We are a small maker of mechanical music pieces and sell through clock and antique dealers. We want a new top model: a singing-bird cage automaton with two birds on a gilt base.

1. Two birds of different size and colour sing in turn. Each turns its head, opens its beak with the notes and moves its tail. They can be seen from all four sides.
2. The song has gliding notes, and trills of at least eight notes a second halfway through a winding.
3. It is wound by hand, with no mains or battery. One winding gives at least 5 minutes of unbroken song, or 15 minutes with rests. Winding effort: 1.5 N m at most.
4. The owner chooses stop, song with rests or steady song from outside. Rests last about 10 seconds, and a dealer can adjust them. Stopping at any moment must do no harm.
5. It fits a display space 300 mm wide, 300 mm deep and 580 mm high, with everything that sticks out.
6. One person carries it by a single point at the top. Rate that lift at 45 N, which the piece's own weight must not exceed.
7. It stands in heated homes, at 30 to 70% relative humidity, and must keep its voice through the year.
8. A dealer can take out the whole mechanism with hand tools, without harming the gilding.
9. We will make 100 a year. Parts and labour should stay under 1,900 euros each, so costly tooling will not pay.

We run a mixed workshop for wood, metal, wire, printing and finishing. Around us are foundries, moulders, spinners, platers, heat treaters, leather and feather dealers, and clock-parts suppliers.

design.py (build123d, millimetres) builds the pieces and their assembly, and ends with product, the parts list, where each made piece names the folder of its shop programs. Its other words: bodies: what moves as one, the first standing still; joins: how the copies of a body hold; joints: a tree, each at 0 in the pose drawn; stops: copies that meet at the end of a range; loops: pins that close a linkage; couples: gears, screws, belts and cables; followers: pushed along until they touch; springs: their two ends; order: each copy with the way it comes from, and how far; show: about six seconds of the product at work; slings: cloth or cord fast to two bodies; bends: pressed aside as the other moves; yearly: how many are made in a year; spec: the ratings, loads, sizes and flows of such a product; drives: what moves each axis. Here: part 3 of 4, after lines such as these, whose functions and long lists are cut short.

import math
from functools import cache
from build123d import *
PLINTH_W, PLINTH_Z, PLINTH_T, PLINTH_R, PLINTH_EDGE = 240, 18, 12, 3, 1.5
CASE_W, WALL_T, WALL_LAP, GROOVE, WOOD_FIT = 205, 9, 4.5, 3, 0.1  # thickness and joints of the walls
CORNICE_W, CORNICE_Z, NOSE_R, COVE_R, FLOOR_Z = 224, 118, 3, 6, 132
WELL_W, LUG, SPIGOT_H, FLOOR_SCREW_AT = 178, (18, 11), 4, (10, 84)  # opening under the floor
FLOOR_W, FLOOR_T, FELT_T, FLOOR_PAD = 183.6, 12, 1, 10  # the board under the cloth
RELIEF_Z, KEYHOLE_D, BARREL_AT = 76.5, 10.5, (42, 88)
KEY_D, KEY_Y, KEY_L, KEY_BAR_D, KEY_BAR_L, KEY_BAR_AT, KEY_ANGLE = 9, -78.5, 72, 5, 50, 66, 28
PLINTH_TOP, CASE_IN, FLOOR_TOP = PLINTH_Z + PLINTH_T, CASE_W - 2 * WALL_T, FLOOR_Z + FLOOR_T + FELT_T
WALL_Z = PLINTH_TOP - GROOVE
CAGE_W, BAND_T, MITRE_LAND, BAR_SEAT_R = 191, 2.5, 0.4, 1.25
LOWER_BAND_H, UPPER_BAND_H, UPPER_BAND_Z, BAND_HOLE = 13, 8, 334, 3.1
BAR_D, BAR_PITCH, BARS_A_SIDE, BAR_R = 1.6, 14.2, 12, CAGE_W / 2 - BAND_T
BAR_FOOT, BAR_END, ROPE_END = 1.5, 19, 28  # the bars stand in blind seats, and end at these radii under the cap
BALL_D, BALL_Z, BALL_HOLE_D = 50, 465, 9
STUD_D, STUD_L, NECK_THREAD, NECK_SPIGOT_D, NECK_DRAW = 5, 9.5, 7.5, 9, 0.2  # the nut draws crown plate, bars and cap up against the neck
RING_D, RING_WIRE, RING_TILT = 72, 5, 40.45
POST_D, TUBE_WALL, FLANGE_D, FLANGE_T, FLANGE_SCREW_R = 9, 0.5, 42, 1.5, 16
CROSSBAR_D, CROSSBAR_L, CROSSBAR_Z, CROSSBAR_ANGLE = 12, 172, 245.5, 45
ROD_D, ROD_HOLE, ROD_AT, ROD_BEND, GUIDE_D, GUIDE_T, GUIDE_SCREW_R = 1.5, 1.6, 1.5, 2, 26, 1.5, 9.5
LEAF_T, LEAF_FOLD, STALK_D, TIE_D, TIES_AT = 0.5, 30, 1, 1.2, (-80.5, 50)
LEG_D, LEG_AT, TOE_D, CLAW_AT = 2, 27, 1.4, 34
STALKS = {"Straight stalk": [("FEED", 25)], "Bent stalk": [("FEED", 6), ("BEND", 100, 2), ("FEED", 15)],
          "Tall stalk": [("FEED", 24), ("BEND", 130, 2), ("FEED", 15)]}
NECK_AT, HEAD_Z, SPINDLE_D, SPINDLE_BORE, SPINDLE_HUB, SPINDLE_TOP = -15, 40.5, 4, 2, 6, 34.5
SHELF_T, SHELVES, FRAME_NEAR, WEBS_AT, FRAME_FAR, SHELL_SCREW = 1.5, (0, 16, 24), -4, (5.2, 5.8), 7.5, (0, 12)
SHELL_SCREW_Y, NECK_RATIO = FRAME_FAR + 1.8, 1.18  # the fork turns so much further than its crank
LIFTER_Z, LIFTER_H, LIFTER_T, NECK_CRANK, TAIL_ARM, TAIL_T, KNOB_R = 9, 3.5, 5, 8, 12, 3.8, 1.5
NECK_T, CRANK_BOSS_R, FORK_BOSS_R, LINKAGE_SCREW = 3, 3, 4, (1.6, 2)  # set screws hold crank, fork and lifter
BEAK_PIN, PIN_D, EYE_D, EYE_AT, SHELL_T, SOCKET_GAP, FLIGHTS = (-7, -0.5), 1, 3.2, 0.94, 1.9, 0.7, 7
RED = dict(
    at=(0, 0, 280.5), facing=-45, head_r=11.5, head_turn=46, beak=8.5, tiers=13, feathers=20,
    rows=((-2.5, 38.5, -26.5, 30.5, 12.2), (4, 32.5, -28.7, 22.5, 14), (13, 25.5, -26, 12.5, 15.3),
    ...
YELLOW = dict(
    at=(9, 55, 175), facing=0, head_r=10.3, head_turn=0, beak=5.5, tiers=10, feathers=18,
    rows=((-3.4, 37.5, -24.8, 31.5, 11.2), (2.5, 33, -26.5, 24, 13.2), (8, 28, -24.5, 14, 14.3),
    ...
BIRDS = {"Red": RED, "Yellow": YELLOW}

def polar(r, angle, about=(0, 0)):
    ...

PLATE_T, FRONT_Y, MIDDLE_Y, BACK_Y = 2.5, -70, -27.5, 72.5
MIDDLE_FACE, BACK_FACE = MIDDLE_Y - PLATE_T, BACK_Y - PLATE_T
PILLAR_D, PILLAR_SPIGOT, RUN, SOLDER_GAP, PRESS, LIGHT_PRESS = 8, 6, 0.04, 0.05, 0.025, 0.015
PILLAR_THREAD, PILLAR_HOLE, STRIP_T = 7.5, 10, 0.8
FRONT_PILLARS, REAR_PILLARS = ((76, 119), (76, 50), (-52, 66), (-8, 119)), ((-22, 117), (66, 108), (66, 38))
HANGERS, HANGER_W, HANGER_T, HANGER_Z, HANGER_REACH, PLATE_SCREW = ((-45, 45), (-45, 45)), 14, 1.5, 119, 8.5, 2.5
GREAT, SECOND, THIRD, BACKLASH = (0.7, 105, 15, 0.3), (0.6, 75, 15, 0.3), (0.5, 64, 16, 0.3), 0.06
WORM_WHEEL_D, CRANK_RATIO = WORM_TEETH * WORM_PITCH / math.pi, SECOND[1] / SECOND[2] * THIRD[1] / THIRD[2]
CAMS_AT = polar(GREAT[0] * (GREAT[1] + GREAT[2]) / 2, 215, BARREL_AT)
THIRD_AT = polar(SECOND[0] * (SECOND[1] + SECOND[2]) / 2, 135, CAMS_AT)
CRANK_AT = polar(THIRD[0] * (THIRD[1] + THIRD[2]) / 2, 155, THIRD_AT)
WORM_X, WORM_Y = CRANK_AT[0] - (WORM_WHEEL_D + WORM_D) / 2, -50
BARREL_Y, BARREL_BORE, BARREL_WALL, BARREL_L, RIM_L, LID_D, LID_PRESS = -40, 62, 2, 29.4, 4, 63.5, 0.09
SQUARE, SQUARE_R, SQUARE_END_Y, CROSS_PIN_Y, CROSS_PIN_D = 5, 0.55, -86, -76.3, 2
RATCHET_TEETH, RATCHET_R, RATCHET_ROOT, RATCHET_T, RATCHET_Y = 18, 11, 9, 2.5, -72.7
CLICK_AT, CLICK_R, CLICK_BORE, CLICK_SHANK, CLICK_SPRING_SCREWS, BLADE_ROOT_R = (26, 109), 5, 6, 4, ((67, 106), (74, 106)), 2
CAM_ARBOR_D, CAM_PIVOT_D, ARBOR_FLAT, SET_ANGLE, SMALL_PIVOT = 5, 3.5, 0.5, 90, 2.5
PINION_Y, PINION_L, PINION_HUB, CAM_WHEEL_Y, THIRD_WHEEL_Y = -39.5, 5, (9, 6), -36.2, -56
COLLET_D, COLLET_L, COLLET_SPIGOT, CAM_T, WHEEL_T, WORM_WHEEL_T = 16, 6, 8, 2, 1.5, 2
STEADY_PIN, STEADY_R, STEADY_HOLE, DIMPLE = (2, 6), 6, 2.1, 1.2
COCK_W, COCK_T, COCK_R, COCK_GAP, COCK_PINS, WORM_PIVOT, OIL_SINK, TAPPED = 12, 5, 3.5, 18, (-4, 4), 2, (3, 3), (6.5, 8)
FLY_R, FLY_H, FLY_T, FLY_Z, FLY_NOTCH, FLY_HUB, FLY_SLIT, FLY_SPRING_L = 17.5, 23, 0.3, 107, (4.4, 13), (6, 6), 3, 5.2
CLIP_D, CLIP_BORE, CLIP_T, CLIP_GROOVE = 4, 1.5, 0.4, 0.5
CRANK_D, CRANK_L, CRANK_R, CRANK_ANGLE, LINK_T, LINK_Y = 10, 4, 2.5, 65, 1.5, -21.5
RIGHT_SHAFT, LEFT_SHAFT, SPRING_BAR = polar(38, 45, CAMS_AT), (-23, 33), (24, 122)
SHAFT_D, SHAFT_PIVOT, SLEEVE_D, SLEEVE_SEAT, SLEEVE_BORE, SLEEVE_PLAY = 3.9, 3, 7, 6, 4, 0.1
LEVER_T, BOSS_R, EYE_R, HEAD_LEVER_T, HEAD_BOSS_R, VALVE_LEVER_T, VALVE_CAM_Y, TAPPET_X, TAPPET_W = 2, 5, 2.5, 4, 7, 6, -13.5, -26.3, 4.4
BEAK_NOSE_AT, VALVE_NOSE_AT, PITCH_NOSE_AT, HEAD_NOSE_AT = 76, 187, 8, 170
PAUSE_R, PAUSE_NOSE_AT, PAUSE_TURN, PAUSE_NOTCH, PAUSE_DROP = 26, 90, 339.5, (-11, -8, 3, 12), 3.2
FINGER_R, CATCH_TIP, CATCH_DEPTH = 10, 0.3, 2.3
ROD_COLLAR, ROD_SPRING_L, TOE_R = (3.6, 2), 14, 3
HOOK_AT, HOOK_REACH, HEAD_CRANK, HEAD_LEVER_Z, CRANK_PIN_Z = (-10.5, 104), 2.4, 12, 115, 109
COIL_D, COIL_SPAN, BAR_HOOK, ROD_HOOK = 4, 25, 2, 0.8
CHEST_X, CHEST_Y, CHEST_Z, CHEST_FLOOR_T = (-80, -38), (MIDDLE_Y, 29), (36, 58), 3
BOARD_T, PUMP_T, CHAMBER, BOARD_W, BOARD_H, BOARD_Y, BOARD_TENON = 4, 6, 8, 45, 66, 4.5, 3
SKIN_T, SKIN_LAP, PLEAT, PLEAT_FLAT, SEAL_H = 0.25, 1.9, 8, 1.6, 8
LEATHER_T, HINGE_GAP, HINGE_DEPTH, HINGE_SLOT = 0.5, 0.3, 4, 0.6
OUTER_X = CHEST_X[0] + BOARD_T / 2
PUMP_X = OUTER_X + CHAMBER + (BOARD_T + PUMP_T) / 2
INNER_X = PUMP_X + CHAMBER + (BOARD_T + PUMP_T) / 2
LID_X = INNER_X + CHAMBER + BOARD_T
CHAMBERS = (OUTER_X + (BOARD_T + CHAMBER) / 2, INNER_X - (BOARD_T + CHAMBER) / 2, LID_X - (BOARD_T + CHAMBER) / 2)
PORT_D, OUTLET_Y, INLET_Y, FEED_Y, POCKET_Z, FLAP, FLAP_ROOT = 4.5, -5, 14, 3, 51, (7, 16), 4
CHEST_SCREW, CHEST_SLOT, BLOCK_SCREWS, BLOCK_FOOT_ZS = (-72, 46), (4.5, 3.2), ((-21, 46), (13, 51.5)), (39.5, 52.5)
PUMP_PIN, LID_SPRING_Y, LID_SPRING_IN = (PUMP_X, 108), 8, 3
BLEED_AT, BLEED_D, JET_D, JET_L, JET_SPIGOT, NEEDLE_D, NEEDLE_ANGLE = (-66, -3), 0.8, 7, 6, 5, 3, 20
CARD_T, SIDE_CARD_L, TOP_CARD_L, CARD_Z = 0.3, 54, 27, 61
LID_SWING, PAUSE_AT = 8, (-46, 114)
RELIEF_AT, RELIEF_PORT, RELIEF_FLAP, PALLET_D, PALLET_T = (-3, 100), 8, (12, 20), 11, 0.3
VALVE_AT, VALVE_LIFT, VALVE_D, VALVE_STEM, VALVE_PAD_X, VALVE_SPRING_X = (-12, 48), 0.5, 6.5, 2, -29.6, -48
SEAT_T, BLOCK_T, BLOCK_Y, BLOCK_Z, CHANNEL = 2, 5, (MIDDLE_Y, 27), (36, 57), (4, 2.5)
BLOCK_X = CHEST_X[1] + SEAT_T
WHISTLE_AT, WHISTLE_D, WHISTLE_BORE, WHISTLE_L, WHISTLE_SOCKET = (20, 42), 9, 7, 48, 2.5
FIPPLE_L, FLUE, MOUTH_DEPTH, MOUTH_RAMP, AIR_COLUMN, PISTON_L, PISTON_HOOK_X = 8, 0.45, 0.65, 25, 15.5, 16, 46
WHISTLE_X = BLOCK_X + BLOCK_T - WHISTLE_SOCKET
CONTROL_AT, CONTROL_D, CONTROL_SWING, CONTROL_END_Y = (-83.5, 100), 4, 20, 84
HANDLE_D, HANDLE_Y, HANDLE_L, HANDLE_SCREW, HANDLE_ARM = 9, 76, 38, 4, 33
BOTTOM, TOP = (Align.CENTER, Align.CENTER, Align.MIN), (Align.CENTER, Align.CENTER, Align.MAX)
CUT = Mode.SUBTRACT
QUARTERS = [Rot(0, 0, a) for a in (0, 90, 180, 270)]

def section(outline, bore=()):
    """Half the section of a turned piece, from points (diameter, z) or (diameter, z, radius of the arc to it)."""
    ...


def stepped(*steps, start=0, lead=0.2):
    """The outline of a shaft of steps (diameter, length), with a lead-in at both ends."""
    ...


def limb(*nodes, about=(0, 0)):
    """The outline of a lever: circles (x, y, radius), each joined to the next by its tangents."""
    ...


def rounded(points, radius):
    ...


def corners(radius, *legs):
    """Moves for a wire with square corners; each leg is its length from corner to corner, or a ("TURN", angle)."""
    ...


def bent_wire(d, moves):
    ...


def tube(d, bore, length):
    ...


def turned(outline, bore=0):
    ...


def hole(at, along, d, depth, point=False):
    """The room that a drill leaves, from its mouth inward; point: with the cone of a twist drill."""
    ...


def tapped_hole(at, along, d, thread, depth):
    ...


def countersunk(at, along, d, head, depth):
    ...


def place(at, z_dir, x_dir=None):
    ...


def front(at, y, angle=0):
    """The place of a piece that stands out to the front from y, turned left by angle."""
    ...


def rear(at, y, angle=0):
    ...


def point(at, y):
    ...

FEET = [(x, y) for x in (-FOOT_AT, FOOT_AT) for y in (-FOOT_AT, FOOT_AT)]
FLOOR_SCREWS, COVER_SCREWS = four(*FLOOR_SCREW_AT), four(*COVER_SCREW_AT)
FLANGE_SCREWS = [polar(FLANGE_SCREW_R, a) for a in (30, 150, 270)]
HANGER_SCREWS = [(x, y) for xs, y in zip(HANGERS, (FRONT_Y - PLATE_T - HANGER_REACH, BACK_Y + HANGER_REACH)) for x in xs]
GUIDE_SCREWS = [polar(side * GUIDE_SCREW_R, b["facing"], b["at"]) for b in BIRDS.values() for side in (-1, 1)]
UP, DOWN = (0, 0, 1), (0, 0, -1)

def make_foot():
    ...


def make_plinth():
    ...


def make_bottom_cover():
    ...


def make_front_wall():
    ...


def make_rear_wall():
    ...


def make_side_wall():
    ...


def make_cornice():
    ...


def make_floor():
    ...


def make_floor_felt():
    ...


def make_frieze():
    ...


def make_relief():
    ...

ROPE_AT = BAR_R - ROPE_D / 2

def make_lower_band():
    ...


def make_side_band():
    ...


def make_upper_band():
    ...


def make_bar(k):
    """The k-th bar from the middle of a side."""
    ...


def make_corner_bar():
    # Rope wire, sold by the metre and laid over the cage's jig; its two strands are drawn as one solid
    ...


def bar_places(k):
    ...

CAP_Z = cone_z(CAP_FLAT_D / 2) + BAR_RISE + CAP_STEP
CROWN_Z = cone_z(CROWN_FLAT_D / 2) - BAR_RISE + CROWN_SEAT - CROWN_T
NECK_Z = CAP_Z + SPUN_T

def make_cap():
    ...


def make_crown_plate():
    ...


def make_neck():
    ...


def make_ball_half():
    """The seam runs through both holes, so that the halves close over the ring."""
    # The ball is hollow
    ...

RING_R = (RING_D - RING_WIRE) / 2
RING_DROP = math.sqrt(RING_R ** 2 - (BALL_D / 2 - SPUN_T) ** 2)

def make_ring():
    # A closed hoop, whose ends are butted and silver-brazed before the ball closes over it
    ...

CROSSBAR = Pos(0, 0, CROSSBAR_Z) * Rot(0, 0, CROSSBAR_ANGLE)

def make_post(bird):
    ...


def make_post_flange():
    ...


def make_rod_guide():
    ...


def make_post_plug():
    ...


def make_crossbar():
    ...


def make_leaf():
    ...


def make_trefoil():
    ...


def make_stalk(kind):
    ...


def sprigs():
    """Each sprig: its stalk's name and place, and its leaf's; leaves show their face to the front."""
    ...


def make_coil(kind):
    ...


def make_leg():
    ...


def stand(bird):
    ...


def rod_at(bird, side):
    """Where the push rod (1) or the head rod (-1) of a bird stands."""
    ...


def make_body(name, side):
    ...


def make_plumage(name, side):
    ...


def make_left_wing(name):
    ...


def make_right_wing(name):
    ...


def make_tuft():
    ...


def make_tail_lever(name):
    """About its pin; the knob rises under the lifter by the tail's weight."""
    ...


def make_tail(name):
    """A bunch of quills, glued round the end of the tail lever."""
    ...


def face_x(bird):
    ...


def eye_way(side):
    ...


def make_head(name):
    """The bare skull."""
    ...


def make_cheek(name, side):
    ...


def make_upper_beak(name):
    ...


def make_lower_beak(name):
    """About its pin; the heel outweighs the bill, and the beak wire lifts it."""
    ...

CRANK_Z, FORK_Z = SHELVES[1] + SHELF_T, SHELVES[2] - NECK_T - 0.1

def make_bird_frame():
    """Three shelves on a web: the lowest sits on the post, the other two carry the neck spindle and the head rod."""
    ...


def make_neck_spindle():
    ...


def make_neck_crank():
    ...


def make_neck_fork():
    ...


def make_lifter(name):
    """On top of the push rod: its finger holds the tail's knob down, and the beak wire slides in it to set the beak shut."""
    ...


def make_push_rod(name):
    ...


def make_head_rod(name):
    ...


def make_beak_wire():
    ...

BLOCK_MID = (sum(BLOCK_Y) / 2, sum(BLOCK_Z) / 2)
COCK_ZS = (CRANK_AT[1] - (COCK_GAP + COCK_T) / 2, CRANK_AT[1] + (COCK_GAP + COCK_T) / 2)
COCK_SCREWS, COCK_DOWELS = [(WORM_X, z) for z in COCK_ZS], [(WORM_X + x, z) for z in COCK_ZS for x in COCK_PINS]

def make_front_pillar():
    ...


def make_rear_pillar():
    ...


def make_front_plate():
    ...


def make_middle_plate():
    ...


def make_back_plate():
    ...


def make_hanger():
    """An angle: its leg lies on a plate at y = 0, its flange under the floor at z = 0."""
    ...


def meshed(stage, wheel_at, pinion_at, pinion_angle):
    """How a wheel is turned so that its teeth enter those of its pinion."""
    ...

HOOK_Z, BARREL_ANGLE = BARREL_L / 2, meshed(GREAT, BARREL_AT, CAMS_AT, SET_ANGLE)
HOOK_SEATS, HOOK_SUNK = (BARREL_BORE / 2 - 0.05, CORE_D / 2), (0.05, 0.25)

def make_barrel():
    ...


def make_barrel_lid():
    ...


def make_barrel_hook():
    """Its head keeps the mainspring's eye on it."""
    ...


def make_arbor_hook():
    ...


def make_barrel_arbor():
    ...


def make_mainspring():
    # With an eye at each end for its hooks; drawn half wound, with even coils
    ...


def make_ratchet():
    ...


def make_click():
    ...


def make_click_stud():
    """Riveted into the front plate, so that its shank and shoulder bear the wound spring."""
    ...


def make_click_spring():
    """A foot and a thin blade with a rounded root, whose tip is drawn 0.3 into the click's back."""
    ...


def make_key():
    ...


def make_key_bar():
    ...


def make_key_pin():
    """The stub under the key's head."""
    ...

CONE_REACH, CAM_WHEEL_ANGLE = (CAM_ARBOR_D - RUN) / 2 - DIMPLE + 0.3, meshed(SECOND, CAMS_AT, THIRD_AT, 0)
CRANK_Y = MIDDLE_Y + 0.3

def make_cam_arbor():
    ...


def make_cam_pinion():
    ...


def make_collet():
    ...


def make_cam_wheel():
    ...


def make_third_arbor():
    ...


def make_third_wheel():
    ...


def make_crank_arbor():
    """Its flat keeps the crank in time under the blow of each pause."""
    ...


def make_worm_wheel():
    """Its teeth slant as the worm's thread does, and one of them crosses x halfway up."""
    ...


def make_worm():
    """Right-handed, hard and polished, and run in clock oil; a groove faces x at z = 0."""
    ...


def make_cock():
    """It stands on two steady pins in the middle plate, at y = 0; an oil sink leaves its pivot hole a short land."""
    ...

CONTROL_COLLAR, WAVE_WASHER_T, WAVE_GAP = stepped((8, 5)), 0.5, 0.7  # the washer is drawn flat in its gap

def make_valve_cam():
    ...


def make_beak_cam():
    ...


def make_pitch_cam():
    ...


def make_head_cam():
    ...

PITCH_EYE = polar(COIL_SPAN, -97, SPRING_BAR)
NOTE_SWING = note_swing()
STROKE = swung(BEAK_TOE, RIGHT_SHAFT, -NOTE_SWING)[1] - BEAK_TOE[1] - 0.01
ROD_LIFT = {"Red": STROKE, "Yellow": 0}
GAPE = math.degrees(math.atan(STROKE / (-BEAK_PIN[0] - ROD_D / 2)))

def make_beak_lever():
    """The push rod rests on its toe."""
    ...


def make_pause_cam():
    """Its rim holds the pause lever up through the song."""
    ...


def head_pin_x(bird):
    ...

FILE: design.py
LEVER_SHAFT = stepped((SHAFT_PIVOT - RUN, PLATE_T + 0.2), (SHAFT_D, BACK_FACE - MIDDLE_Y - 0.2), (SHAFT_PIVOT + LIGHT_PRESS, PLATE_T))


def make_lever_shaft():
    """Its shoulders shut it in between two plates; the light press only stands it up for assembly."""
    return turned(LEVER_SHAFT)


def beak_y(bird):
    return rod_at(bird, 1)[1] + HOOK_REACH + LEVER_T


def head_y(bird):
    return rod_at(bird, -1)[1] + HEAD_CRANK + 0.5


PITCH_Y, SLEEVE_PITCH = (beak_y(RED) + beak_y(YELLOW)) / 2, (beak_y(YELLOW) - beak_y(RED)) / 2
PAUSE_Y, VALVE_Y = beak_y(RED) - SLEEVE_PITCH, VALVE_CAM_Y - CAM_T - 0.2 + VALVE_LEVER_T
HEAD_LEVER_YS = [head_y(bird) + (HEAD_LEVER_T - CAM_T) / 2 for bird in BIRDS.values()]
TAPPET = (TAPPET_X + TAPPET_W / 2 - LEFT_SHAFT[0], VALVE_AT[1] - LEFT_SHAFT[1], VALVE_Y - VALVE_AT[0])  # in the valve lever's frame
# Each cam's y, whether its collet lies in front (1) or behind (-1), and its turn: the yellow bird's cams stand half a turn on
COLLET_SEATS = ((VALVE_CAM_Y, -1, 0), (beak_y(RED), 1, 0), (head_y(RED), 1, 0), (PITCH_Y, 1, 0), (beak_y(YELLOW), 1, 180), (head_y(YELLOW), 1, 180),
                (CAM_WHEEL_Y, -1, 0), (PAUSE_Y, -1, 0))
# The sleeves fill their shafts from plate to plate, and each lever lies on a shoulder: length of its seat, and of the sleeve
FIRST_SLEEVE, LAST_SLEEVE, LEFT_PITCH = MIDDLE_Y + SLEEVE_PLAY, BACK_FACE - SLEEVE_PLAY, (BACK_FACE - MIDDLE_Y - SLEEVE_PLAY) / 3
SLEEVES = {"Lever sleeve": (PAUSE_Y - FIRST_SLEEVE, SLEEVE_PITCH - SLEEVE_PLAY),
           "Short sleeve": (PAUSE_Y - FIRST_SLEEVE, LAST_SLEEVE - FIRST_SLEEVE - 3 * SLEEVE_PITCH),
           "Valve sleeve": (VALVE_Y - FIRST_SLEEVE, LEFT_PITCH - SLEEVE_PLAY),
           "Red head sleeve": (HEAD_LEVER_YS[0] - FIRST_SLEEVE - LEFT_PITCH, LEFT_PITCH - SLEEVE_PLAY),
           "Yellow head sleeve": (LAST_SLEEVE - HEAD_LEVER_YS[1] + HEAD_LEVER_T, LEFT_PITCH - SLEEVE_PLAY)}


def sleeve_outline(kind):
    seat, length = SLEEVES[kind]
    return stepped((SLEEVE_SEAT, seat), (SLEEVE_D, length - seat))


def make_sleeve(kind):
    return turned(sleeve_outline(kind), SLEEVE_BORE)


# Springs: wire, outer diameter, coils, free and fitted length; the hooks of those that pull are left off
SPRINGS = {"Lever spring": (0.3, COIL_D, 30, 10, COIL_SPAN - BAR_HOOK - EYE_R),
           "Long spring": (0.25, COIL_D, 36, 11, SPRING_BAR[0] - head_pin_x(RED) - BAR_HOOK - ROD_HOOK),
           "Short spring": (0.2, COIL_D, 12, 2.8, SPRING_BAR[0] - head_pin_x(YELLOW) - BAR_HOOK - ROD_HOOK),
           "Rod spring": (0.2, 3.2, 18, 19.5, ROD_SPRING_L), "Fly spring": (0.4, 3.2, 5, 7.5, FLY_SPRING_L),
           "Valve spring": (0.3, COIL_D, 7, 10.5, CHEST_X[1] - VALVE_LIFT - 1 - VALVE_SPRING_X)}


def make_spring(kind):
    wire, outer, *_, fitted = SPRINGS[kind]
    return tube(outer, outer - 2 * wire, fitted)


def make_rod_collar():
    return tube(ROD_COLLAR[0], ROD_D + SOLDER_GAP, ROD_COLLAR[1])


# ---------------------------------------------------------------- movement: bellows and whistle
CHEST_TOP = CHEST_Z[1]
CRANK_PIN = polar(CRANK_R, CRANK_ANGLE, CRANK_AT)
LINK_L, LINK_PIN = math.dist(CRANK_PIN, PUMP_PIN), 2
FINGER_ANGLE = (CRANK_ANGLE + CRANK_RATIO * PAUSE_TURN - 90) % 360  # from the crank pin; the finger stands upright in the pause
CRANK_PIN_OUTLINE = stepped((1.5 - SOLDER_GAP, CRANK_L - 0.5), (LINK_PIN, LINK_T + 0.4), (4, 0.8), start=0.5 - CRANK_L, lead=0.15)
PUMP_PIN_OUTLINE = stepped((LINK_PIN, 12.2), (4, 0.8), start=-7, lead=0.15)
POCKET = ((-77, -11.5), (-65, -11.5), (-60, -16), (-51, -16), (-51, -3), (-43, -3), (-43, 8), (-77, 8))
CHEST_FLOOR_Y = (-18.5, 10.5)
PORTS = [(x, y) for x in CHAMBERS[:2] for y in (OUTLET_Y, INLET_Y)] + [(CHAMBERS[2], FEED_Y)]
VALVE_BORES = ((VALVE_D + 1.5, 3), (COIL_D + 1, CHEST_X[1] - VALVE_SPRING_X), (3, 16))
CHEST_PILOTS = [(point(CHEST_SCREW, CHEST_Y[0]), (0, 1, 0), 2, 14), *[((CHEST_X[1], *at), (-1, 0, 0), 1.8, 10) for at in BLOCK_SCREWS]]


def make_crank():
    """Its set screw bears on the arbor's flat. A gauge holds that flat and the cam arbor's dimples as drawn while the
    third arbor is meshed: this times the finger to the pause cam's notch within half a tooth."""
    with BuildPart() as crank:
        with BuildSketch():
            Circle(CRANK_D / 2)
            add(limb((*polar(3, FINGER_ANGLE), 1.2), (*polar(FINGER_R, FINGER_ANGLE), CATCH_TIP)))
            Circle(SMALL_PIVOT / 2, mode=CUT)
        extrude(amount=CRANK_L)
        add([hole((CRANK_R, 0, 0), UP, 1.5, CRANK_L), hole((0, 0, CRANK_L / 2), (-1, 0, 0), 2, CRANK_D)], mode=CUT)
    return crank.part


def make_crank_pin():
    return turned(CRANK_PIN_OUTLINE)


def make_pump_pin():
    return turned(PUMP_PIN_OUTLINE)

def make_pump_link():
    with BuildPart() as link:
        with BuildSketch():
            add(limb((0, 0, 3), (LINK_L / 2, 0, 1.7), (LINK_L, 0, 3)))
            with Locations((0, 0), (LINK_L, 0)):
                Circle((LINK_PIN + 0.1) / 2, mode=CUT)
        extrude(amount=LINK_T)
    return link.part


def make_wind_chest():
    """Both pumps blow down into its pocket, which is open to the reservoir and to the note valve."""
    length = CHEST_Y[1] - CHEST_Y[0]
    with BuildPart() as chest:
        with Locations((CHEST_X[0], CHEST_Y[0], CHEST_Z[0])):
            Box(CHEST_X[1] - CHEST_X[0], length, CHEST_TOP - CHEST_Z[0], align=Align.MIN)
        extrude(Pos(0, 0, CHEST_Z[0]) * rounded(POCKET, 3.2), amount=POCKET_Z - CHEST_Z[0], dir=UP, mode=CUT)
        for x, width, depth in ((OUTER_X, BOARD_T + WOOD_FIT, BOARD_TENON), (INNER_X, BOARD_T + WOOD_FIT, BOARD_TENON),
                                (PUMP_X, HINGE_SLOT, HINGE_DEPTH), (LID_X, HINGE_SLOT, HINGE_DEPTH)):
            with Locations((x, sum(CHEST_Y) / 2, CHEST_TOP)):
                Box(width, length, depth, align=TOP, mode=CUT)
        add([hole((*at, CHEST_TOP), DOWN, PORT_D, CHEST_TOP - CHEST_Z[0]) for at in PORTS], mode=CUT)
        for d, depth in VALVE_BORES:
            add(hole((CHEST_X[1], *VALVE_AT), (-1, 0, 0), d, depth), mode=CUT)
        add([hole(*pilot, True) for pilot in CHEST_PILOTS], mode=CUT)
    return chest.part


def slab(length, width, thickness):
    with BuildPart() as part:
        Box(length, width, thickness, align=BOTTOM)
    return part.part


CHEST_FLOOR_AT = (sum(CHEST_X) / 2, sum(CHEST_FLOOR_Y) / 2, CHEST_Z[0] - CHEST_FLOOR_T)
JET_HOLE = (BLEED_AT[0] - CHEST_FLOOR_AT[0], BLEED_AT[1] - CHEST_FLOOR_AT[1], 0)


def make_chest_floor():
    with BuildPart() as floor:
        Box(CHEST_X[1] - CHEST_X[0], CHEST_FLOOR_Y[1] - CHEST_FLOOR_Y[0], CHEST_FLOOR_T, align=BOTTOM)
        add(hole(JET_HOLE, UP, JET_SPIGOT, CHEST_FLOOR_T), mode=CUT)
    return floor.part


# Up the bleed jet from the underside of the chest floor: the end of its thread, its vent and its seat
JET_THREAD_Z, JET_VENT_Z, JET_SEAT_Z, JET_VENT_D = -2.3, -1.3, -0.5, 1
JET = stepped((JET_D, JET_L), (JET_SPIGOT - SOLDER_GAP, CHEST_FLOOR_T), start=-JET_L)
JET_BORES = [(NEEDLE_D, -JET_L), (NEEDLE_D, JET_THREAD_Z), (NEEDLE_D - 0.5, JET_THREAD_Z), (NEEDLE_D - 0.5, JET_SEAT_Z), (BLEED_D, JET_SEAT_Z), (BLEED_D, CHEST_FLOOR_T)]
NEEDLE_END, NEEDLE_SHOULDER, NEEDLE_SLOT = -JET_L - 3, JET_THREAD_Z - 0.8, (0.5, 0.8)
NEEDLE = [(NEEDLE_D - 0.6, NEEDLE_END), (NEEDLE_D, NEEDLE_END + 0.3), (NEEDLE_D, NEEDLE_SHOULDER),
          *[(BLEED_D + 2 * (JET_SEAT_Z - z) * math.tan(math.radians(NEEDLE_ANGLE / 2)), z) for z in (NEEDLE_SHOULDER, JET_SEAT_Z + 1)]]


def make_bleed_jet():
    with BuildPart() as jet:
        revolve(section(JET, JET_BORES), Axis.Z)
        add(hole((0, 0, JET_VENT_Z), (1, 0, 0), JET_VENT_D, JET_D), mode=CUT)
    return jet.part


def make_bleed_needle():
    with BuildPart() as needle:
        revolve(section(NEEDLE), Axis.Z)
        with Locations((0, 0, NEEDLE_END)):
            Box(NEEDLE_SLOT[0], 2 * NEEDLE_D, NEEDLE_SLOT[1], align=BOTTOM, mode=CUT)
    return needle.part


def make_fixed_board():
    return slab(BOARD_T, BOARD_W, BOARD_H + BOARD_TENON)


def hinged_board(thickness, holes):
    """A board that stands at z = 0 on a leather tongue."""
    with BuildPart() as board:
        Box(thickness, BOARD_W, BOARD_H - HINGE_GAP, align=BOTTOM)
        Box(HINGE_SLOT, BOARD_W, HINGE_DEPTH, align=BOTTOM, mode=CUT)
        add(holes, mode=CUT)
    return board.part


BOARD_Z = CHEST_TOP + HINGE_GAP
PAUSE_WIRE_YS, PAUSE_OUT, RELIEF_WIRE_Z, RELIEF_WIRE_D, LID_SPRING_D = (-12, -22, MIDDLE_FACE - 0.5), 3.5, 74, 0.3, 0.8
LID_HOLES = ((*RELIEF_AT, RELIEF_PORT), (PAUSE_WIRE_YS[0], PAUSE_AT[1], ROD_D + 0.05), (RELIEF_AT[0], RELIEF_WIRE_Z, RELIEF_WIRE_D + 0.15))


def make_pump_board():
    return hinged_board(PUMP_T, [hole((0, -BOARD_W / 2, PUMP_PIN[1] - BOARD_Z), (0, 1, 0), LINK_PIN + 0.05, 8, True)])


def make_reservoir_lid():
    return hinged_board(BOARD_T, [hole((BOARD_T / 2, y - BOARD_Y, z - BOARD_Z), (-1, 0, 0), d, BOARD_T) for y, z, d in LID_HOLES])


def make_hinge_tongue():
    return slab(2 * HINGE_DEPTH + HINGE_GAP - 0.2, BOARD_W, LEATHER_T)


def make_hinge_seal():
    """Between two skins, it closes the end of the gap under the pump board."""
    return slab(PUMP_T - 2 * SKIN_LAP, SEAL_H, SKIN_T)


def make_flap():
    return slab(*FLAP, LEATHER_T)


def make_relief_flap():
    return slab(*RELIEF_FLAP, LEATHER_T)


def make_relief_pallet():
    """It keeps the relief flap flat under its spring."""
    return turned([(PALLET_D, 0), (PALLET_D, PALLET_T)])


def make_bellows_skin():
    """It closes the sides and the top of one chamber, with a pleat that folds inward."""
    # A flat strip, folded and not stretched; the tucks of its corners are drawn as mitres
    edge, lap, half = -BOARD_W / 2, CHAMBER / 2 + SKIN_LAP, CHAMBER / 2
    inner = [(-lap, edge), (-half, edge), (-PLEAT_FLAT / 2, edge + PLEAT), (PLEAT_FLAT / 2, edge + PLEAT), (half, edge), (lap, edge)]
    crease = SKIN_T * math.tan(math.atan2(PLEAT, half - PLEAT_FLAT / 2) / 2)
    outer = [(x - math.copysign(crease, x) * (abs(x) < lap), y - SKIN_T) for x, y in inner]
    with BuildPart() as skin:
        with BuildLine(Plane.YZ) as rim:
            Polyline((edge, 0), (edge, BOARD_H), (-edge, BOARD_H), (-edge, 0))
        with BuildSketch():
            Polygon(*outer, *inner[::-1], align=None)
        sweep(path=rim.line, transition=Transition.RIGHT)
    return skin.part


CARD_HALF_ANGLE = math.degrees(math.atan2((CHAMBER - PLEAT_FLAT) / 2, PLEAT))
CARD_CREASE = PLEAT_FLAT / 2 / math.cos(math.radians(CARD_HALF_ANGLE))
CARD_CENTRE = (0, PLEAT - CARD_CREASE * math.sin(math.radians(CARD_HALF_ANGLE)))
CARD_LEG = (CHAMBER - PLEAT_FLAT) / 2 / math.sin(math.radians(CARD_HALF_ANGLE)) - CARD_T / math.tan(math.radians(CARD_HALF_ANGLE))


def make_card(length):
    """A stiffener, glued inside a pleat and creased with it: it keeps both facets flat under pressure and suction."""
    with BuildPart() as card:
        with BuildSketch():
            with BuildLine():
                ends = []
                for r in (CARD_CREASE, CARD_CREASE + CARD_T):
                    crease = CenterArc(CARD_CENTRE, r, CARD_HALF_ANGLE, 180 - 2 * CARD_HALF_ANGLE)
                    ends.append([Line(crease @ k, crease @ k + crease % k * side * CARD_LEG) @ 1 for k, side in ((0, -1), (1, 1))])
                for inner, outer in zip(*ends):
                    Line(inner, outer)
            make_face()
        extrude(amount=length)
    return card.part


# From the lid: out, forward, across to the left, and forward again under the pause lever into its slot in the middle plate
PAUSE_MOVES = corners(ROD_BEND, BOARD_T + PAUSE_OUT - 0.5, PAUSE_WIRE_YS[0] - PAUSE_WIRE_YS[1], LID_X + BOARD_T / 2 + PAUSE_OUT - PAUSE_AT[0],
                      ("TURN", 180), PAUSE_WIRE_YS[1] - PAUSE_WIRE_YS[2])
# Out of the lid, and leaning back, so that only its tip bears on the middle of the relief pallet, which lifts at about 500 Pa; it is set by bending
RELIEF_LEAN, RELIEF_BEND, RELIEF_REACH = 4, 0.7, RELIEF_AT[1] - RELIEF_WIRE_Z
RELIEF_OUT = LEATHER_T + PALLET_T + RELIEF_WIRE_D / 2 + RELIEF_REACH * math.tan(math.radians(RELIEF_LEAN))
RELIEF_CORNER = RELIEF_BEND * math.tan(math.radians(90 + RELIEF_LEAN) / 2)
RELIEF_MOVES = [("FEED", BOARD_T - 0.5 + RELIEF_OUT - RELIEF_CORNER), ("BEND", 90 + RELIEF_LEAN, RELIEF_BEND, 5),
                ("FEED", RELIEF_REACH / math.cos(math.radians(RELIEF_LEAN)) - RELIEF_CORNER)]
# Bowed, so that only its tip bears on the lid, which it loads with about 260 Pa at rest and 400 Pa at full swing
LID_SPRING_X, LID_SPRING_H = BLOCK_X + BLOCK_T / 2, 62
LID_SPRING_BOW = 2 * math.atan((LID_SPRING_X - CHEST_X[1] - LID_SPRING_D / 2) / LID_SPRING_H)
LID_SPRING_MOVES = [("FEED", LID_SPRING_IN + 1), ("BEND", math.degrees(LID_SPRING_BOW), LID_SPRING_H / math.sin(LID_SPRING_BOW), 12)]


def make_pause_wire():
    return bent_wire(ROD_D, PAUSE_MOVES)


def make_relief_spring():
    return bent_wire(RELIEF_WIRE_D, RELIEF_MOVES)


def make_lid_spring():
    return bent_wire(LID_SPRING_D, LID_SPRING_MOVES)


def on_chest(x):
    """The frame of a plate on the chest's right side, drawn in (y, z)."""
    return Plane.YZ.offset(x).location


def block_outline():
    with BuildSketch() as outline:
        with Locations(BLOCK_MID):
            RectangleRounded(BLOCK_Y[1] - BLOCK_Y[0], BLOCK_Z[1] - BLOCK_Z[0], 1)
    return outline.sketch


WIND_WAY = (VALVE_AT, (2, WHISTLE_AT[1] + 1), (WHISTLE_AT[0], WHISTLE_AT[1] + 1))


def make_valve_seat():
    with BuildPart() as seat:
        extrude(block_outline(), amount=SEAT_T)
        add([hole((*VALVE_AT, 0), UP, PORT_D, SEAT_T)] + [hole((*at, 0), UP, 2.7, SEAT_T) for at in BLOCK_SCREWS], mode=CUT)
    return seat.part


def make_wind_block():
    """Its channel leads from the note valve to the whistle's socket."""
    with BuildPart() as block:
        extrude(block_outline(), amount=BLOCK_T)
        extrude(limb(*[(*at, CHANNEL[0] / 2) for at in WIND_WAY]), amount=CHANNEL[1], dir=UP, mode=CUT)
        add([hole((*VALVE_AT, 0), UP, VALVE_STEM, BLOCK_T), hole((*WHISTLE_AT, BLOCK_T), DOWN, WHISTLE_D + SOLDER_GAP, WHISTLE_SOCKET),
             hole((*WHISTLE_AT, 0), UP, WHISTLE_BORE, BLOCK_T), hole((LID_SPRING_Y, BLOCK_Z[1], BLOCK_T / 2), (0, -1, 0), LID_SPRING_D + 0.1, LID_SPRING_IN + 0.2, True),
             *[countersunk((*at, BLOCK_T), DOWN, 2.7, 5.2, BLOCK_T) for at in BLOCK_SCREWS],
             *[tapped_hole((BLOCK_Y[0], z, BLOCK_T / 2), (1, 0, 0), PLATE_SCREW, *TAPPED) for z in BLOCK_FOOT_ZS]], mode=CUT)
    return block.part


NOTE_VALVE = stepped((COIL_D - 1.8, 2), (VALVE_D, 1), (VALVE_STEM - RUN, VALVE_PAD_X - CHEST_X[1] + VALVE_LIFT), start=-3, lead=0.15)
WHISTLE = stepped((WHISTLE_D, WHISTLE_L))
FIPPLE = stepped((WHISTLE_BORE - SOLDER_GAP, FIPPLE_L), start=0.5, lead=0.1)
PISTON = stepped((WHISTLE_BORE - RUN, PISTON_L))
PISTON_X = WHISTLE_X + FIPPLE_L + 0.5 + AIR_COLUMN
PISTON_ROD_MOVES = corners(ROD_BEND, PISTON_HOOK_X - PISTON_X - PISTON_L + 5, PITCH_Y - WHISTLE_AT[0] + 2)
MOUTH = (FIPPLE[-1][1] + MOUTH_DEPTH * math.tan(math.radians(MOUTH_RAMP)), WHISTLE_BORE / 2 - MOUTH_DEPTH)  # the foot of the mouth's notch: along the tube, and out from its axis


def make_note_valve():
    return turned(NOTE_VALVE)


def make_whistle():
    with BuildPart() as whistle:
        add(turned(WHISTLE, WHISTLE_BORE))
        with Locations(Pos(MOUTH[1], 0, MOUTH[0]) * Rot(0, MOUTH_RAMP, 0)):
            Box(WHISTLE_D, 2 * WHISTLE_D, WHISTLE_D, align=(Align.MIN, Align.CENTER, Align.MIN), mode=CUT)
    return whistle.part


def make_fipple():
    """The plug, whose flat leaves the flue."""
    with BuildPart() as fipple:
        revolve(section(FIPPLE), Axis.Z)
        with Locations((WHISTLE_BORE / 2 - FLUE, 0, 0)):
            Box(2, WHISTLE_BORE, 2 * FIPPLE_L, align=(Align.MIN, Align.CENTER, Align.MIN), mode=CUT)
    return fipple.part


def make_piston():
    with BuildPart() as piston:
        revolve(section(PISTON), Axis.Z)
        add(hole((0, 0, PISTON_L), DOWN, ROD_D + SOLDER_GAP, 5.2, True), mode=CUT)
    return piston.part


def make_piston_rod():
    return bent_wire(ROD_D, PISTON_ROD_MOVES)


# ---------------------------------------------------------------- standard parts
PAN_HEADS = {2: (4, 1.6), 2.5: (5, 2.1), 2.9: (5.5, 2.4), 4: (8, 3.1)}


@cache
def screw(kind, d, length):
    """A "pan", "tapping", "sunk", "wood", "set" or "cone" (point set) screw; its shank points to -z."""
    tip, taper = {"tapping": (0.6, 0.8 * d), "wood": (0.2, 1.2 * d), "cone": (0.2 * d, 0.4 * d)}.get(kind, (0.76 * d, 0.12 * d))
    shank = [(tip, -length), (d, taper - length)]
    with BuildPart() as part:
        if kind in ("pan", "tapping"):
            head, height = PAN_HEADS[d]
            revolve(section([*shank, (d, 0), (head, 0), (head, 0.45 * height), (0.58 * head, height, -0.45 * head)]), Axis.Z)
        else:
            head, height = d * {"sunk": 2.24, "wood": 2}.get(kind, 1), 0
            revolve(section([*shank, (d, (d - head) / 2), (head, 0)]), Axis.Z)
        with BuildSketch(Plane.XY.offset(height)):
            if kind in ("set", "cone"):
                RegularPolygon(d / 4, 6, major_radius=False)
            else:
                Rectangle(0.5 * head, 0.12 * head)
                Rectangle(0.12 * head, 0.5 * head)
        extrude(amount=-0.35 * d, mode=CUT)
    return part.part


def dowel(d, length):
    return turned(stepped((d, length), lead=d / 10))


def make_nut(d, flats, height):
    with BuildPart() as nut:
        with BuildSketch():
            RegularPolygon(flats / 2, 6, major_radius=False)
            Circle(d / 2, mode=CUT)
        extrude(amount=height)
    return nut.part


def make_clip():
    """An E-clip, open toward x."""
    with BuildPart() as clip:
        with BuildSketch():
            Circle(CLIP_D / 2)
            Circle(CLIP_BORE / 2, mode=CUT)
            Rectangle(CLIP_D, 0.85 * CLIP_BORE, align=(Align.MIN, Align.CENTER), mode=CUT)
        extrude(amount=CLIP_T)
    return clip.part


def make_dome_nut():
    with BuildPart() as nut:
        with BuildSketch():
            RegularPolygon(4, 6, major_radius=False)
        extrude(amount=4)
        revolve(section([(7.6, 4), (7.6, 6.2), (0, 10, -3.8)]), Axis.Z)
        Cylinder(STUD_D / 2, 6, align=BOTTOM, mode=CUT)
    return nut.part


def make_eye():
    with BuildPart() as eye:
        Sphere(EYE_D / 2)
    return eye.part


# ---------------------------------------------------------------- places
FLIP, RIGHT, BACK = Rot(180, 0, 0), (1, 0, 0), (0, 1, 0)
PLATE_OUT = FRONT_Y - PLATE_T
RING = Pos(0, 0, BALL_Z) * Rot(RING_TILT, 0, 0) * Pos(0, 0, -RING_DROP) * Rot(0, 90, 0) * Pos(-RING_R, 0, 0)
KEY_PLACE, BARREL_PLACE = front(BARREL_AT, KEY_Y, KEY_ANGLE), front(BARREL_AT, BARREL_Y, BARREL_ANGLE)
CRANK_PLACE, HANDLE_PLACE = rear(CRANK_AT, CRANK_Y, CRANK_ANGLE), rear(CONTROL_AT, HANDLE_Y, -90)
COLLAR_PLACE = rear(CONTROL_AT, MIDDLE_Y + WAVE_GAP, 180)
COLLETS = [(front if facing > 0 else rear)(CAMS_AT, y - CAM_T * (facing < 0), SET_ANGLE + turn) for y, facing, turn in COLLET_SEATS]
WORM_PLACE, VALVE_LEVER_PLACE = Pos(WORM_X, WORM_Y, CRANK_AT[1]), front(LEFT_SHAFT, VALVE_Y)
WHISTLE_PLACE = on_chest(WHISTLE_X) * Pos(*WHISTLE_AT) * Rot(0, 0, 90)
LID_FACE, END_PLATE_Z = LID_X + BOARD_T / 2, COCK_ZS[0] - COCK_T / 2 - STRIP_T
JET_PLACE = Pos(*BLEED_AT, CHEST_FLOOR_AT[2])
SIDE_CARDS = [Pos(x, BOARD_Y, CARD_Z) * q * Pos(0, -BOARD_W / 2, 0) for x in CHAMBERS for q in QUARTERS[::2]]
TOP_CARDS = [Pos(x, BOARD_Y - TOP_CARD_L / 2, CHEST_TOP + BOARD_H) * Rot(-90, 0, 0) for x in CHAMBERS]
BEAK_SWING = {"Red": -NOTE_SWING, "Yellow": 0}
SPRIGS = sprigs()
PILLAR_ENDS = ((front, PLATE_OUT, FRONT_PILLARS), (rear, MIDDLE_Y, FRONT_PILLARS), (front, MIDDLE_FACE, REAR_PILLARS), (rear, BACK_Y, REAR_PILLARS))
HANGER_PLACES = [Pos(x, y, FLOOR_Z) * Rot(0, 0, turn) for xs, y, turn in zip(HANGERS, (PLATE_OUT, BACK_Y), (180, 0)) for x in xs]
FLAPS = [Pos(x, y, z) for y, z in ((INLET_Y - FLAP_ROOT, CHEST_TOP), (OUTLET_Y + FLAP_ROOT, POCKET_Z - LEATHER_T)) for x in CHAMBERS[:2]]
HOOKS = [BARREL_PLACE * place((0, r, HOOK_Z), (0, side, 0)) for r, side in zip(HOOK_SEATS, (-1, 1))]


def head(bird):
    return stand(bird) * Pos(NECK_AT, 0, HEAD_Z) * Rot(0, 0, bird["head_turn"])


def at(frame, *local):
    """A point of a placed piece, in the product."""
    return list((frame * Pos(*local)).position)


def way(frame, *local):
    return list((frame * Pos(*local)).position - frame.position)


def set_screw(frame, z, reach, length):
    """A set screw along a piece's x, with its tip reach from the axis."""
    return frame * Pos(reach + length, 0, z) * Rot(0, 90, 0)


def linkage_screws(name):
    """The set screws of a bird's neck crank and neck fork, and those of its lifter for push rod and beak wire."""
    lifter = LIFTER_Z + LIFTER_H / 2 + ROD_LIFT[name]
    seats = ((-ROD_AT, CRANK_Z + NECK_T / 2, ROD_D), (NECK_AT, FORK_Z + NECK_T / 2, SPINDLE_D - RUN), (ROD_AT, lifter, ROD_D), (NECK_AT, lifter, ROD_D))
    return [set_screw(stand(BIRDS[name]) * Pos(x, 0, 0) * Rot(0, 0, -90), z, d / 2, LINKAGE_SCREW[1]) for x, z, d in seats]


def head_spring(bird):
    """The two ends of the spring that pulls a head rod's crank against its lever."""
    return [point(p, rod_at(bird, -1)[1] + HEAD_CRANK) for p in (SPRING_BAR, (head_pin_x(bird), SPRING_BAR[1]))]


PITCH_SPRING = [point(p, PITCH_Y - LEVER_T / 2) for p in (SPRING_BAR, PITCH_EYE)]
ROD_SPRING_Z = FLOOR_Z - GUIDE_T - ROD_SPRING_L


def hooked(ends):
    return place(ends[0], Vector(ends[1]) - Vector(ends[0])) * Pos(0, 0, BAR_HOOK)


def on_crossbar(s, side):
    return CROSSBAR * place((s, 0, 0), (side, 0, 0), UP)


if __name__ == "__main__":
    foot, side_wall, frieze, relief = make_foot(), make_side_wall(), make_frieze(), make_relief()
    lower_band, side_band, upper_band, corner_bar, ball_half = make_lower_band(), make_side_band(), make_upper_band(), make_corner_bar(), make_ball_half()
    bars = [make_bar(k) for k in range(BARS_A_SIDE // 2)]
    stalks, leaves = {kind: make_stalk(kind) for kind in STALKS}, {"Leaf": make_leaf(), "Trefoil": make_trefoil()}
    guide, plug, frame, spindle, fork = make_rod_guide(), make_post_plug(), make_bird_frame(), make_neck_spindle(), make_neck_fork()
    neck_crank, beak_wire, eye, leg, claw, vine_tie = make_neck_crank(), make_beak_wire(), make_eye(), make_leg(), make_coil("Claw"), make_coil("Vine tie")
    front_pillar, rear_pillar, hanger, collet, cock = make_front_pillar(), make_rear_pillar(), make_hanger(), make_collet(), make_cock()
    beak_cam, head_cam, beak_lever, shaft, sleeve = make_beak_cam(), make_head_cam(), make_beak_lever(), make_lever_shaft(), make_sleeve("Lever sleeve")
    board, tongue, skin, flap = make_fixed_board(), make_hinge_tongue(), make_bellows_skin(), make_flap()
    rod_spring, rod_collar, seal = make_spring("Rod spring"), make_rod_collar(), make_hinge_seal()
    side_card, top_card, steady_pin, clip = make_card(SIDE_CARD_L), make_card(TOP_CARD_L), dowel(*STEADY_PIN), make_clip()
    neck_pin, beak_pin, tail_pin, birds = dowel(ROD_D, 6), dowel(PIN_D, 12), dowel(PIN_D, 8), list(BIRDS.values())
    assembly = Compound(children=[
        Pos(0, 0, PLINTH_Z) * make_plinth(),  # Plinth-1
        *[Pos(*p) * foot for p in FEET],  # Foot
        front((0, WALL_Z), -CASE_IN / 2) * make_front_wall(),  # Front wall-1
        front((0, WALL_Z), CASE_W / 2) * make_rear_wall(),  # Rear wall-1
        *[q * place((-CASE_W / 2, 0, WALL_Z), RIGHT, BACK) * side_wall for q in QUARTERS[::2]],  # Side wall
        Pos(0, 0, CORNICE_Z) * make_cornice(),  # Cornice-1
        *[q * Pos(0, -CASE_W / 2, PLINTH_TOP) * frieze for q in QUARTERS],  # Frieze
        *[q * front((0, RELIEF_Z), -CASE_W / 2) * relief for q in QUARTERS],  # Relief
        Pos(0, 0, PLINTH_Z) * make_bottom_cover(),  # Bottom cover-1
        *[Pos(*p, PLINTH_Z) * FLIP * screw("wood", 2.5, 10) for p in COVER_SCREWS],  # Cover screw
        Pos(0, 0, FLOOR_Z) * make_floor(),  # Floor-1
        Pos(0, 0, FLOOR_Z + FLOOR_T) * make_floor_felt(),  # Floor felt-1
        *[Pos(*p, CORNICE_Z - SPIGOT_H) * FLIP * screw("wood", 3, 25) for p in FLOOR_SCREWS],  # Floor screw

        *[q * front((0, FLOOR_Z + LOWER_BAND_H / 2), -BAR_R) * lower_band for q in QUARTERS[::2]],  # Lower band
        *[q * front((0, FLOOR_Z + LOWER_BAND_H / 2), -BAR_R) * side_band for q in QUARTERS[1::2]],  # Side band
        *[q * front((0, UPPER_BAND_Z), -BAR_R) * upper_band for q in QUARTERS],  # Upper band
        *[q * front((0, FLOOR_Z + LOWER_BAND_H / 2), -CAGE_W / 2) * screw("tapping", 2.9, 13) for q in QUARTERS[::2]],  # Band screw
        *[p * bars[0] for p in bar_places(0)],  # Bar A
        *[p * bars[1] for p in bar_places(1)],  # Bar B
        *[p * bars[2] for p in bar_places(2)],  # Bar C
        *[p * bars[3] for p in bar_places(3)],  # Bar D
        *[p * bars[4] for p in bar_places(4)],  # Bar E
        *[p * bars[5] for p in bar_places(5)],  # Bar F
        *[q * Pos(-ROPE_AT, -ROPE_AT, FLOOR_Z + BAR_FOOT) * Rot(0, 0, 45) * corner_bar for q in QUARTERS],  # Corner bar
        Pos(0, 0, CAP_Z) * make_cap(),  # Cap-1
        Pos(0, 0, CROWN_Z) * make_crown_plate(),  # Crown plate-1
        Pos(0, 0, NECK_Z) * make_neck(),  # Neck-1
        Pos(0, 0, CROWN_Z) * FLIP * make_dome_nut(),  # Dome nut-1
        *[Pos(0, 0, BALL_Z) * Rot(a, 0, 0) * ball_half for a in (90, -90)],  # Ball half
        RING * make_ring(),  # Ring-1

        Pos(*RED["at"][:2], FLOOR_Z) * make_post(RED),  # Red post-1
        Pos(*YELLOW["at"][:2], FLOOR_Z) * make_post(YELLOW),  # Yellow post-1
        Pos(0, 0, FLOOR_TOP) * make_post_flange(),  # Post flange-1
        *[Pos(*p, FLOOR_TOP + FLANGE_T) * screw("wood", 2, 10) for p in FLANGE_SCREWS],  # Flange screw
        *[Pos(*b["at"][:2], FLOOR_Z) * Rot(0, 0, b["facing"]) * guide for b in birds],  # Rod guide
        *[Pos(*p, FLOOR_Z - GUIDE_T) * FLIP * screw("wood", 2, 8) for p in GUIDE_SCREWS],  # Guide screw
        CROSSBAR * make_crossbar(),  # Crossbar-1
        *[on_crossbar(-side * CLAW_AT, side) * claw for side in (1, -1)],  # Claw
        *[CROSSBAR * place((-side * LEG_AT, 0, CROSSBAR_D / 2 - 2.5), UP, (side, 0, 0)) * leg for side in (1, -1)],  # Leg
        *[on_crossbar(s, 1) * vine_tie for s in TIES_AT],  # Vine tie
        *[p * stalks[kind] for kind, p, _, _ in SPRIGS if kind == "Straight stalk"],  # Straight stalk
        *[p * stalks[kind] for kind, p, _, _ in SPRIGS if kind == "Bent stalk"],  # Bent stalk
        *[p * stalks[kind] for kind, p, _, _ in SPRIGS if kind == "Tall stalk"],  # Tall stalk
        *[p * leaves[kind] for _, _, kind, p in SPRIGS if kind == "Leaf"],  # Leaf
        *[p * leaves[kind] for _, _, kind, p in SPRIGS if kind == "Trefoil"],  # Trefoil

        *[stand(b) * plug for b in birds],  # Post plug
        *[stand(b) * frame for b in birds],  # Bird frame
        *[stand(b) * Pos(NECK_AT, 0, 0) * spindle for b in birds],  # Neck spindle
        *[stand(b) * Pos(NECK_AT, 0, FORK_Z) * fork for b in birds],  # Neck fork
        *[stand(b) * Pos(-ROD_AT, 0, CRANK_Z) * neck_crank for b in birds],  # Neck crank
        *[stand(b) * Pos(-ROD_AT - NECK_CRANK, 0, CRANK_Z) * neck_pin for b in birds],  # Neck pin
        *[stand(b) * Pos(NECK_AT, 0, LIFTER_Z + ROD_LIFT[n]) * beak_wire for n, b in BIRDS.items()],  # Beak wire
        *[p * screw("set", *LINKAGE_SCREW) for n in BIRDS for p in linkage_screws(n)],  # Linkage screw
        *[Pos(*rod_at(b, 1), ROD_SPRING_Z) * rod_spring for b in birds],  # Rod spring
        *[Pos(*rod_at(b, 1), ROD_SPRING_Z - ROD_COLLAR[1]) * rod_collar for b in birds],  # Rod collar
        *[head(b) * place((BEAK_PIN[0], -6, BEAK_PIN[1]), BACK) * beak_pin for b in birds],  # Beak pin
        *[stand(b) * place((b["tail_pin"][0], -4, b["tail_pin"][1]), BACK) * tail_pin for b in birds],  # Tail pin
        *[head(b) * Pos(eye_way(side) * EYE_AT * b["head_r"]) * eye for b in birds for side in (-1, 1)],  # Eye
        *[stand(b) * place(point(SHELL_SCREW, SHELL_SCREW_Y), BACK) * screw("sunk", 2, 4) for b in birds],  # Body screw
        stand(RED) * make_body("Red", -1),  # Red left body-1
        stand(RED) * make_body("Red", 1),  # Red right body-1
        stand(RED) * make_plumage("Red", -1),  # Red left plumage-1
        stand(RED) * make_plumage("Red", 1),  # Red right plumage-1
        stand(RED) * make_left_wing("Red"),  # Red left wing-1

        stand(RED) * make_right_wing("Red"),  # Red right wing-1
        stand(RED) * Pos(*point(RED["tail_pin"], 0)) * make_tail("Red"),  # Red tail-1
        stand(RED) * Pos(*point(RED["tail_pin"], 0)) * make_tail_lever("Red"),  # Red tail lever-1
        head(RED) * make_head("Red"),  # Red head-1
        head(RED) * make_cheek("Red", -1),  # Red left cheek-1
        head(RED) * make_cheek("Red", 1),  # Red right cheek-1
        head(RED) * Pos(face_x(RED), 0, BEAK_PIN[1] + 0.2) * make_upper_beak("Red"),  # Red upper beak-1
        head(RED) * Pos(*point(BEAK_PIN, 0)) * Rot(0, -GAPE, 0) * make_lower_beak("Red"),  # Red lower beak-1
        stand(RED) * Pos(0, 0, STROKE) * make_lifter("Red"),  # Red lifter-1
        place(at(stand(RED), ROD_AT, 0, LIFTER_Z + LIFTER_H + STROKE), DOWN, (-1, 0, 0)) * make_push_rod("Red"),  # Red push rod-1
        place(at(stand(RED), -ROD_AT, 0, SHELVES[2] + SHELF_T), DOWN, BACK) * make_head_rod("Red"),  # Red head rod-1
        stand(YELLOW) * make_body("Yellow", -1),  # Yellow left body-1
        stand(YELLOW) * make_body("Yellow", 1),  # Yellow right body-1
        stand(YELLOW) * make_plumage("Yellow", -1),  # Yellow left plumage-1
        stand(YELLOW) * make_plumage("Yellow", 1),  # Yellow right plumage-1
        stand(YELLOW) * make_left_wing("Yellow"),  # Yellow left wing-1
        stand(YELLOW) * make_right_wing("Yellow"),  # Yellow right wing-1
        stand(YELLOW) * make_tuft(),  # Tuft-1
        stand(YELLOW) * Pos(*point(YELLOW["tail_pin"], 0)) * make_tail("Yellow"),  # Yellow tail-1
        stand(YELLOW) * Pos(*point(YELLOW["tail_pin"], 0)) * make_tail_lever("Yellow"),  # Yellow tail lever-1
        head(YELLOW) * make_head("Yellow"),  # Yellow head-1
        head(YELLOW) * make_cheek("Yellow", -1),  # Yellow left cheek-1
        head(YELLOW) * make_cheek("Yellow", 1),  # Yellow right cheek-1
        head(YELLOW) * Pos(face_x(YELLOW), 0, BEAK_PIN[1] + 0.2) * make_upper_beak("Yellow"),  # Yellow upper beak-1
        head(YELLOW) * Pos(*point(BEAK_PIN, 0)) * make_lower_beak("Yellow"),  # Yellow lower beak-1
        stand(YELLOW) * make_lifter("Yellow"),  # Yellow lifter-1
        place(at(stand(YELLOW), ROD_AT, 0, LIFTER_Z + LIFTER_H), DOWN, (-1, 0, 0)) * make_push_rod("Yellow"),  # Yellow push rod-1
        place(at(stand(YELLOW), -ROD_AT, 0, SHELVES[2] + SHELF_T), DOWN, BACK) * make_head_rod("Yellow"),  # Yellow head rod-1

        front((0, 0), FRONT_Y) * make_front_plate(),  # Front plate-1
        front((0, 0), MIDDLE_Y) * make_middle_plate(),  # Middle plate-1
        front((0, 0), BACK_Y) * make_back_plate(),  # Back plate-1
        *[front(p, MIDDLE_FACE) * front_pillar for p in FRONT_PILLARS],  # Front pillar
        *[front(p, BACK_FACE) * rear_pillar for p in REAR_PILLARS],  # Rear pillar
        *[face(p, y) * screw("pan", 4, 6) for face, y, ps in PILLAR_ENDS for p in ps],  # Pillar screw
        *[p * hanger for p in HANGER_PLACES],  # Hanger
        *[p * place((0, HANGER_T, HANGER_Z - FLOOR_Z), BACK) * screw("pan", PLATE_SCREW, 4) for p in HANGER_PLACES],  # Hanger screw
        *[Pos(*p, FLOOR_Z - HANGER_T) * FLIP * screw("tapping", 2.9, 9.5) for p in HANGER_SCREWS],  # Movement screw

        BARREL_PLACE * make_barrel(),  # Barrel-1
        BARREL_PLACE * Pos(0, 0, BARREL_L - BARREL_WALL) * make_barrel_lid(),  # Barrel lid-1
        BARREL_PLACE * Pos(0, 0, HOOK_Z) * make_mainspring(),  # Mainspring-1
        HOOKS[0] * make_barrel_hook(),  # Barrel hook-1
        HOOKS[1] * make_arbor_hook(),  # Arbor hook-1
        front(BARREL_AT, BARREL_Y, KEY_ANGLE) * make_barrel_arbor(),  # Barrel arbor-1
        front(BARREL_AT, RATCHET_Y, KEY_ANGLE) * make_ratchet(),  # Ratchet-1
        front(BARREL_AT, CROSS_PIN_Y, KEY_ANGLE) * place((-4, 0, 0), RIGHT) * tube(CROSS_PIN_D, 1.2, 8),  # Cross pin-1
        front(CLICK_AT, RATCHET_Y) * make_click(),  # Click-1
        front(CLICK_AT, PLATE_OUT) * make_click_stud(),  # Click stud-1
        front(CLICK_SPRING_SCREWS[0], PLATE_OUT) * make_click_spring(),  # Click spring-1
        *[front(p, PLATE_OUT - STRIP_T) * screw("pan", 2, 3) for p in CLICK_SPRING_SCREWS],  # Click spring screw
        KEY_PLACE * make_key(),  # Key-1
        KEY_PLACE * place((0, 0, KEY_BAR_AT), RIGHT) * make_key_bar(),  # Key bar-1
        KEY_PLACE * place((0, -(KEY_BAR_D + PRESS) / 2, KEY_BAR_AT), (0, -1, 0)) * make_key_pin(),  # Key pin-1

        front(CAMS_AT, 0, SET_ANGLE) * make_cam_arbor(),  # Cam arbor-1
        front(CAMS_AT, PINION_Y, SET_ANGLE) * make_cam_pinion(),  # Cam pinion-1
        set_screw(front(CAMS_AT, PINION_Y, SET_ANGLE), PINION_L + PINION_HUB[1] / 2, CONE_REACH, 4) * screw("cone", 3, 4),  # Pinion screw-1
        *[p * collet for p in COLLETS],  # Collet
        *[set_screw(p, CAM_T + COLLET_L / 2, CONE_REACH, 6) * screw("cone", 3, 6) for p in COLLETS],  # Collet screw
        *[p * Pos(-STEADY_R, 0, 0) * steady_pin for p in COLLETS],  # Cam pin
        front(CAMS_AT, VALVE_CAM_Y, VALVE_NOSE_AT) * make_valve_cam(),  # Valve cam-1
        front(CAMS_AT, PITCH_Y, PITCH_NOSE_AT) * make_pitch_cam(),  # Pitch cam-1
        front(CAMS_AT, PAUSE_Y, PAUSE_NOSE_AT) * make_pause_cam(),  # Pause cam-1
        *[front(CAMS_AT, beak_y(b), BEAK_NOSE_AT + 180 * k) * beak_cam for k, b in enumerate(birds)],  # Beak cam
        *[front(CAMS_AT, head_y(b), HEAD_NOSE_AT + 180 * k) * head_cam for k, b in enumerate(birds)],  # Head cam
        front(CAMS_AT, CAM_WHEEL_Y, CAM_WHEEL_ANGLE) * make_cam_wheel(),  # Cam wheel-1
        front(THIRD_AT, 0) * make_third_arbor(),  # Third arbor-1
        front(THIRD_AT, THIRD_WHEEL_Y, meshed(THIRD, THIRD_AT, CRANK_AT, 0)) * make_third_wheel(),  # Third wheel-1
        front(CRANK_AT, 0) * make_crank_arbor(),  # Crank arbor-1
        front(CRANK_AT, WORM_Y + WORM_WHEEL_T / 2) * make_worm_wheel(),  # Worm wheel-1
        WORM_PLACE * make_worm(),  # Worm-1
        *[Pos(WORM_X, MIDDLE_FACE, z) * Rot(0, a, 0) * cock for z, a in zip(COCK_ZS, (180, 0))],  # Cock
        *[rear(p, MIDDLE_Y) * screw("pan", PLATE_SCREW, 8) for p in COCK_SCREWS],  # Cock screw
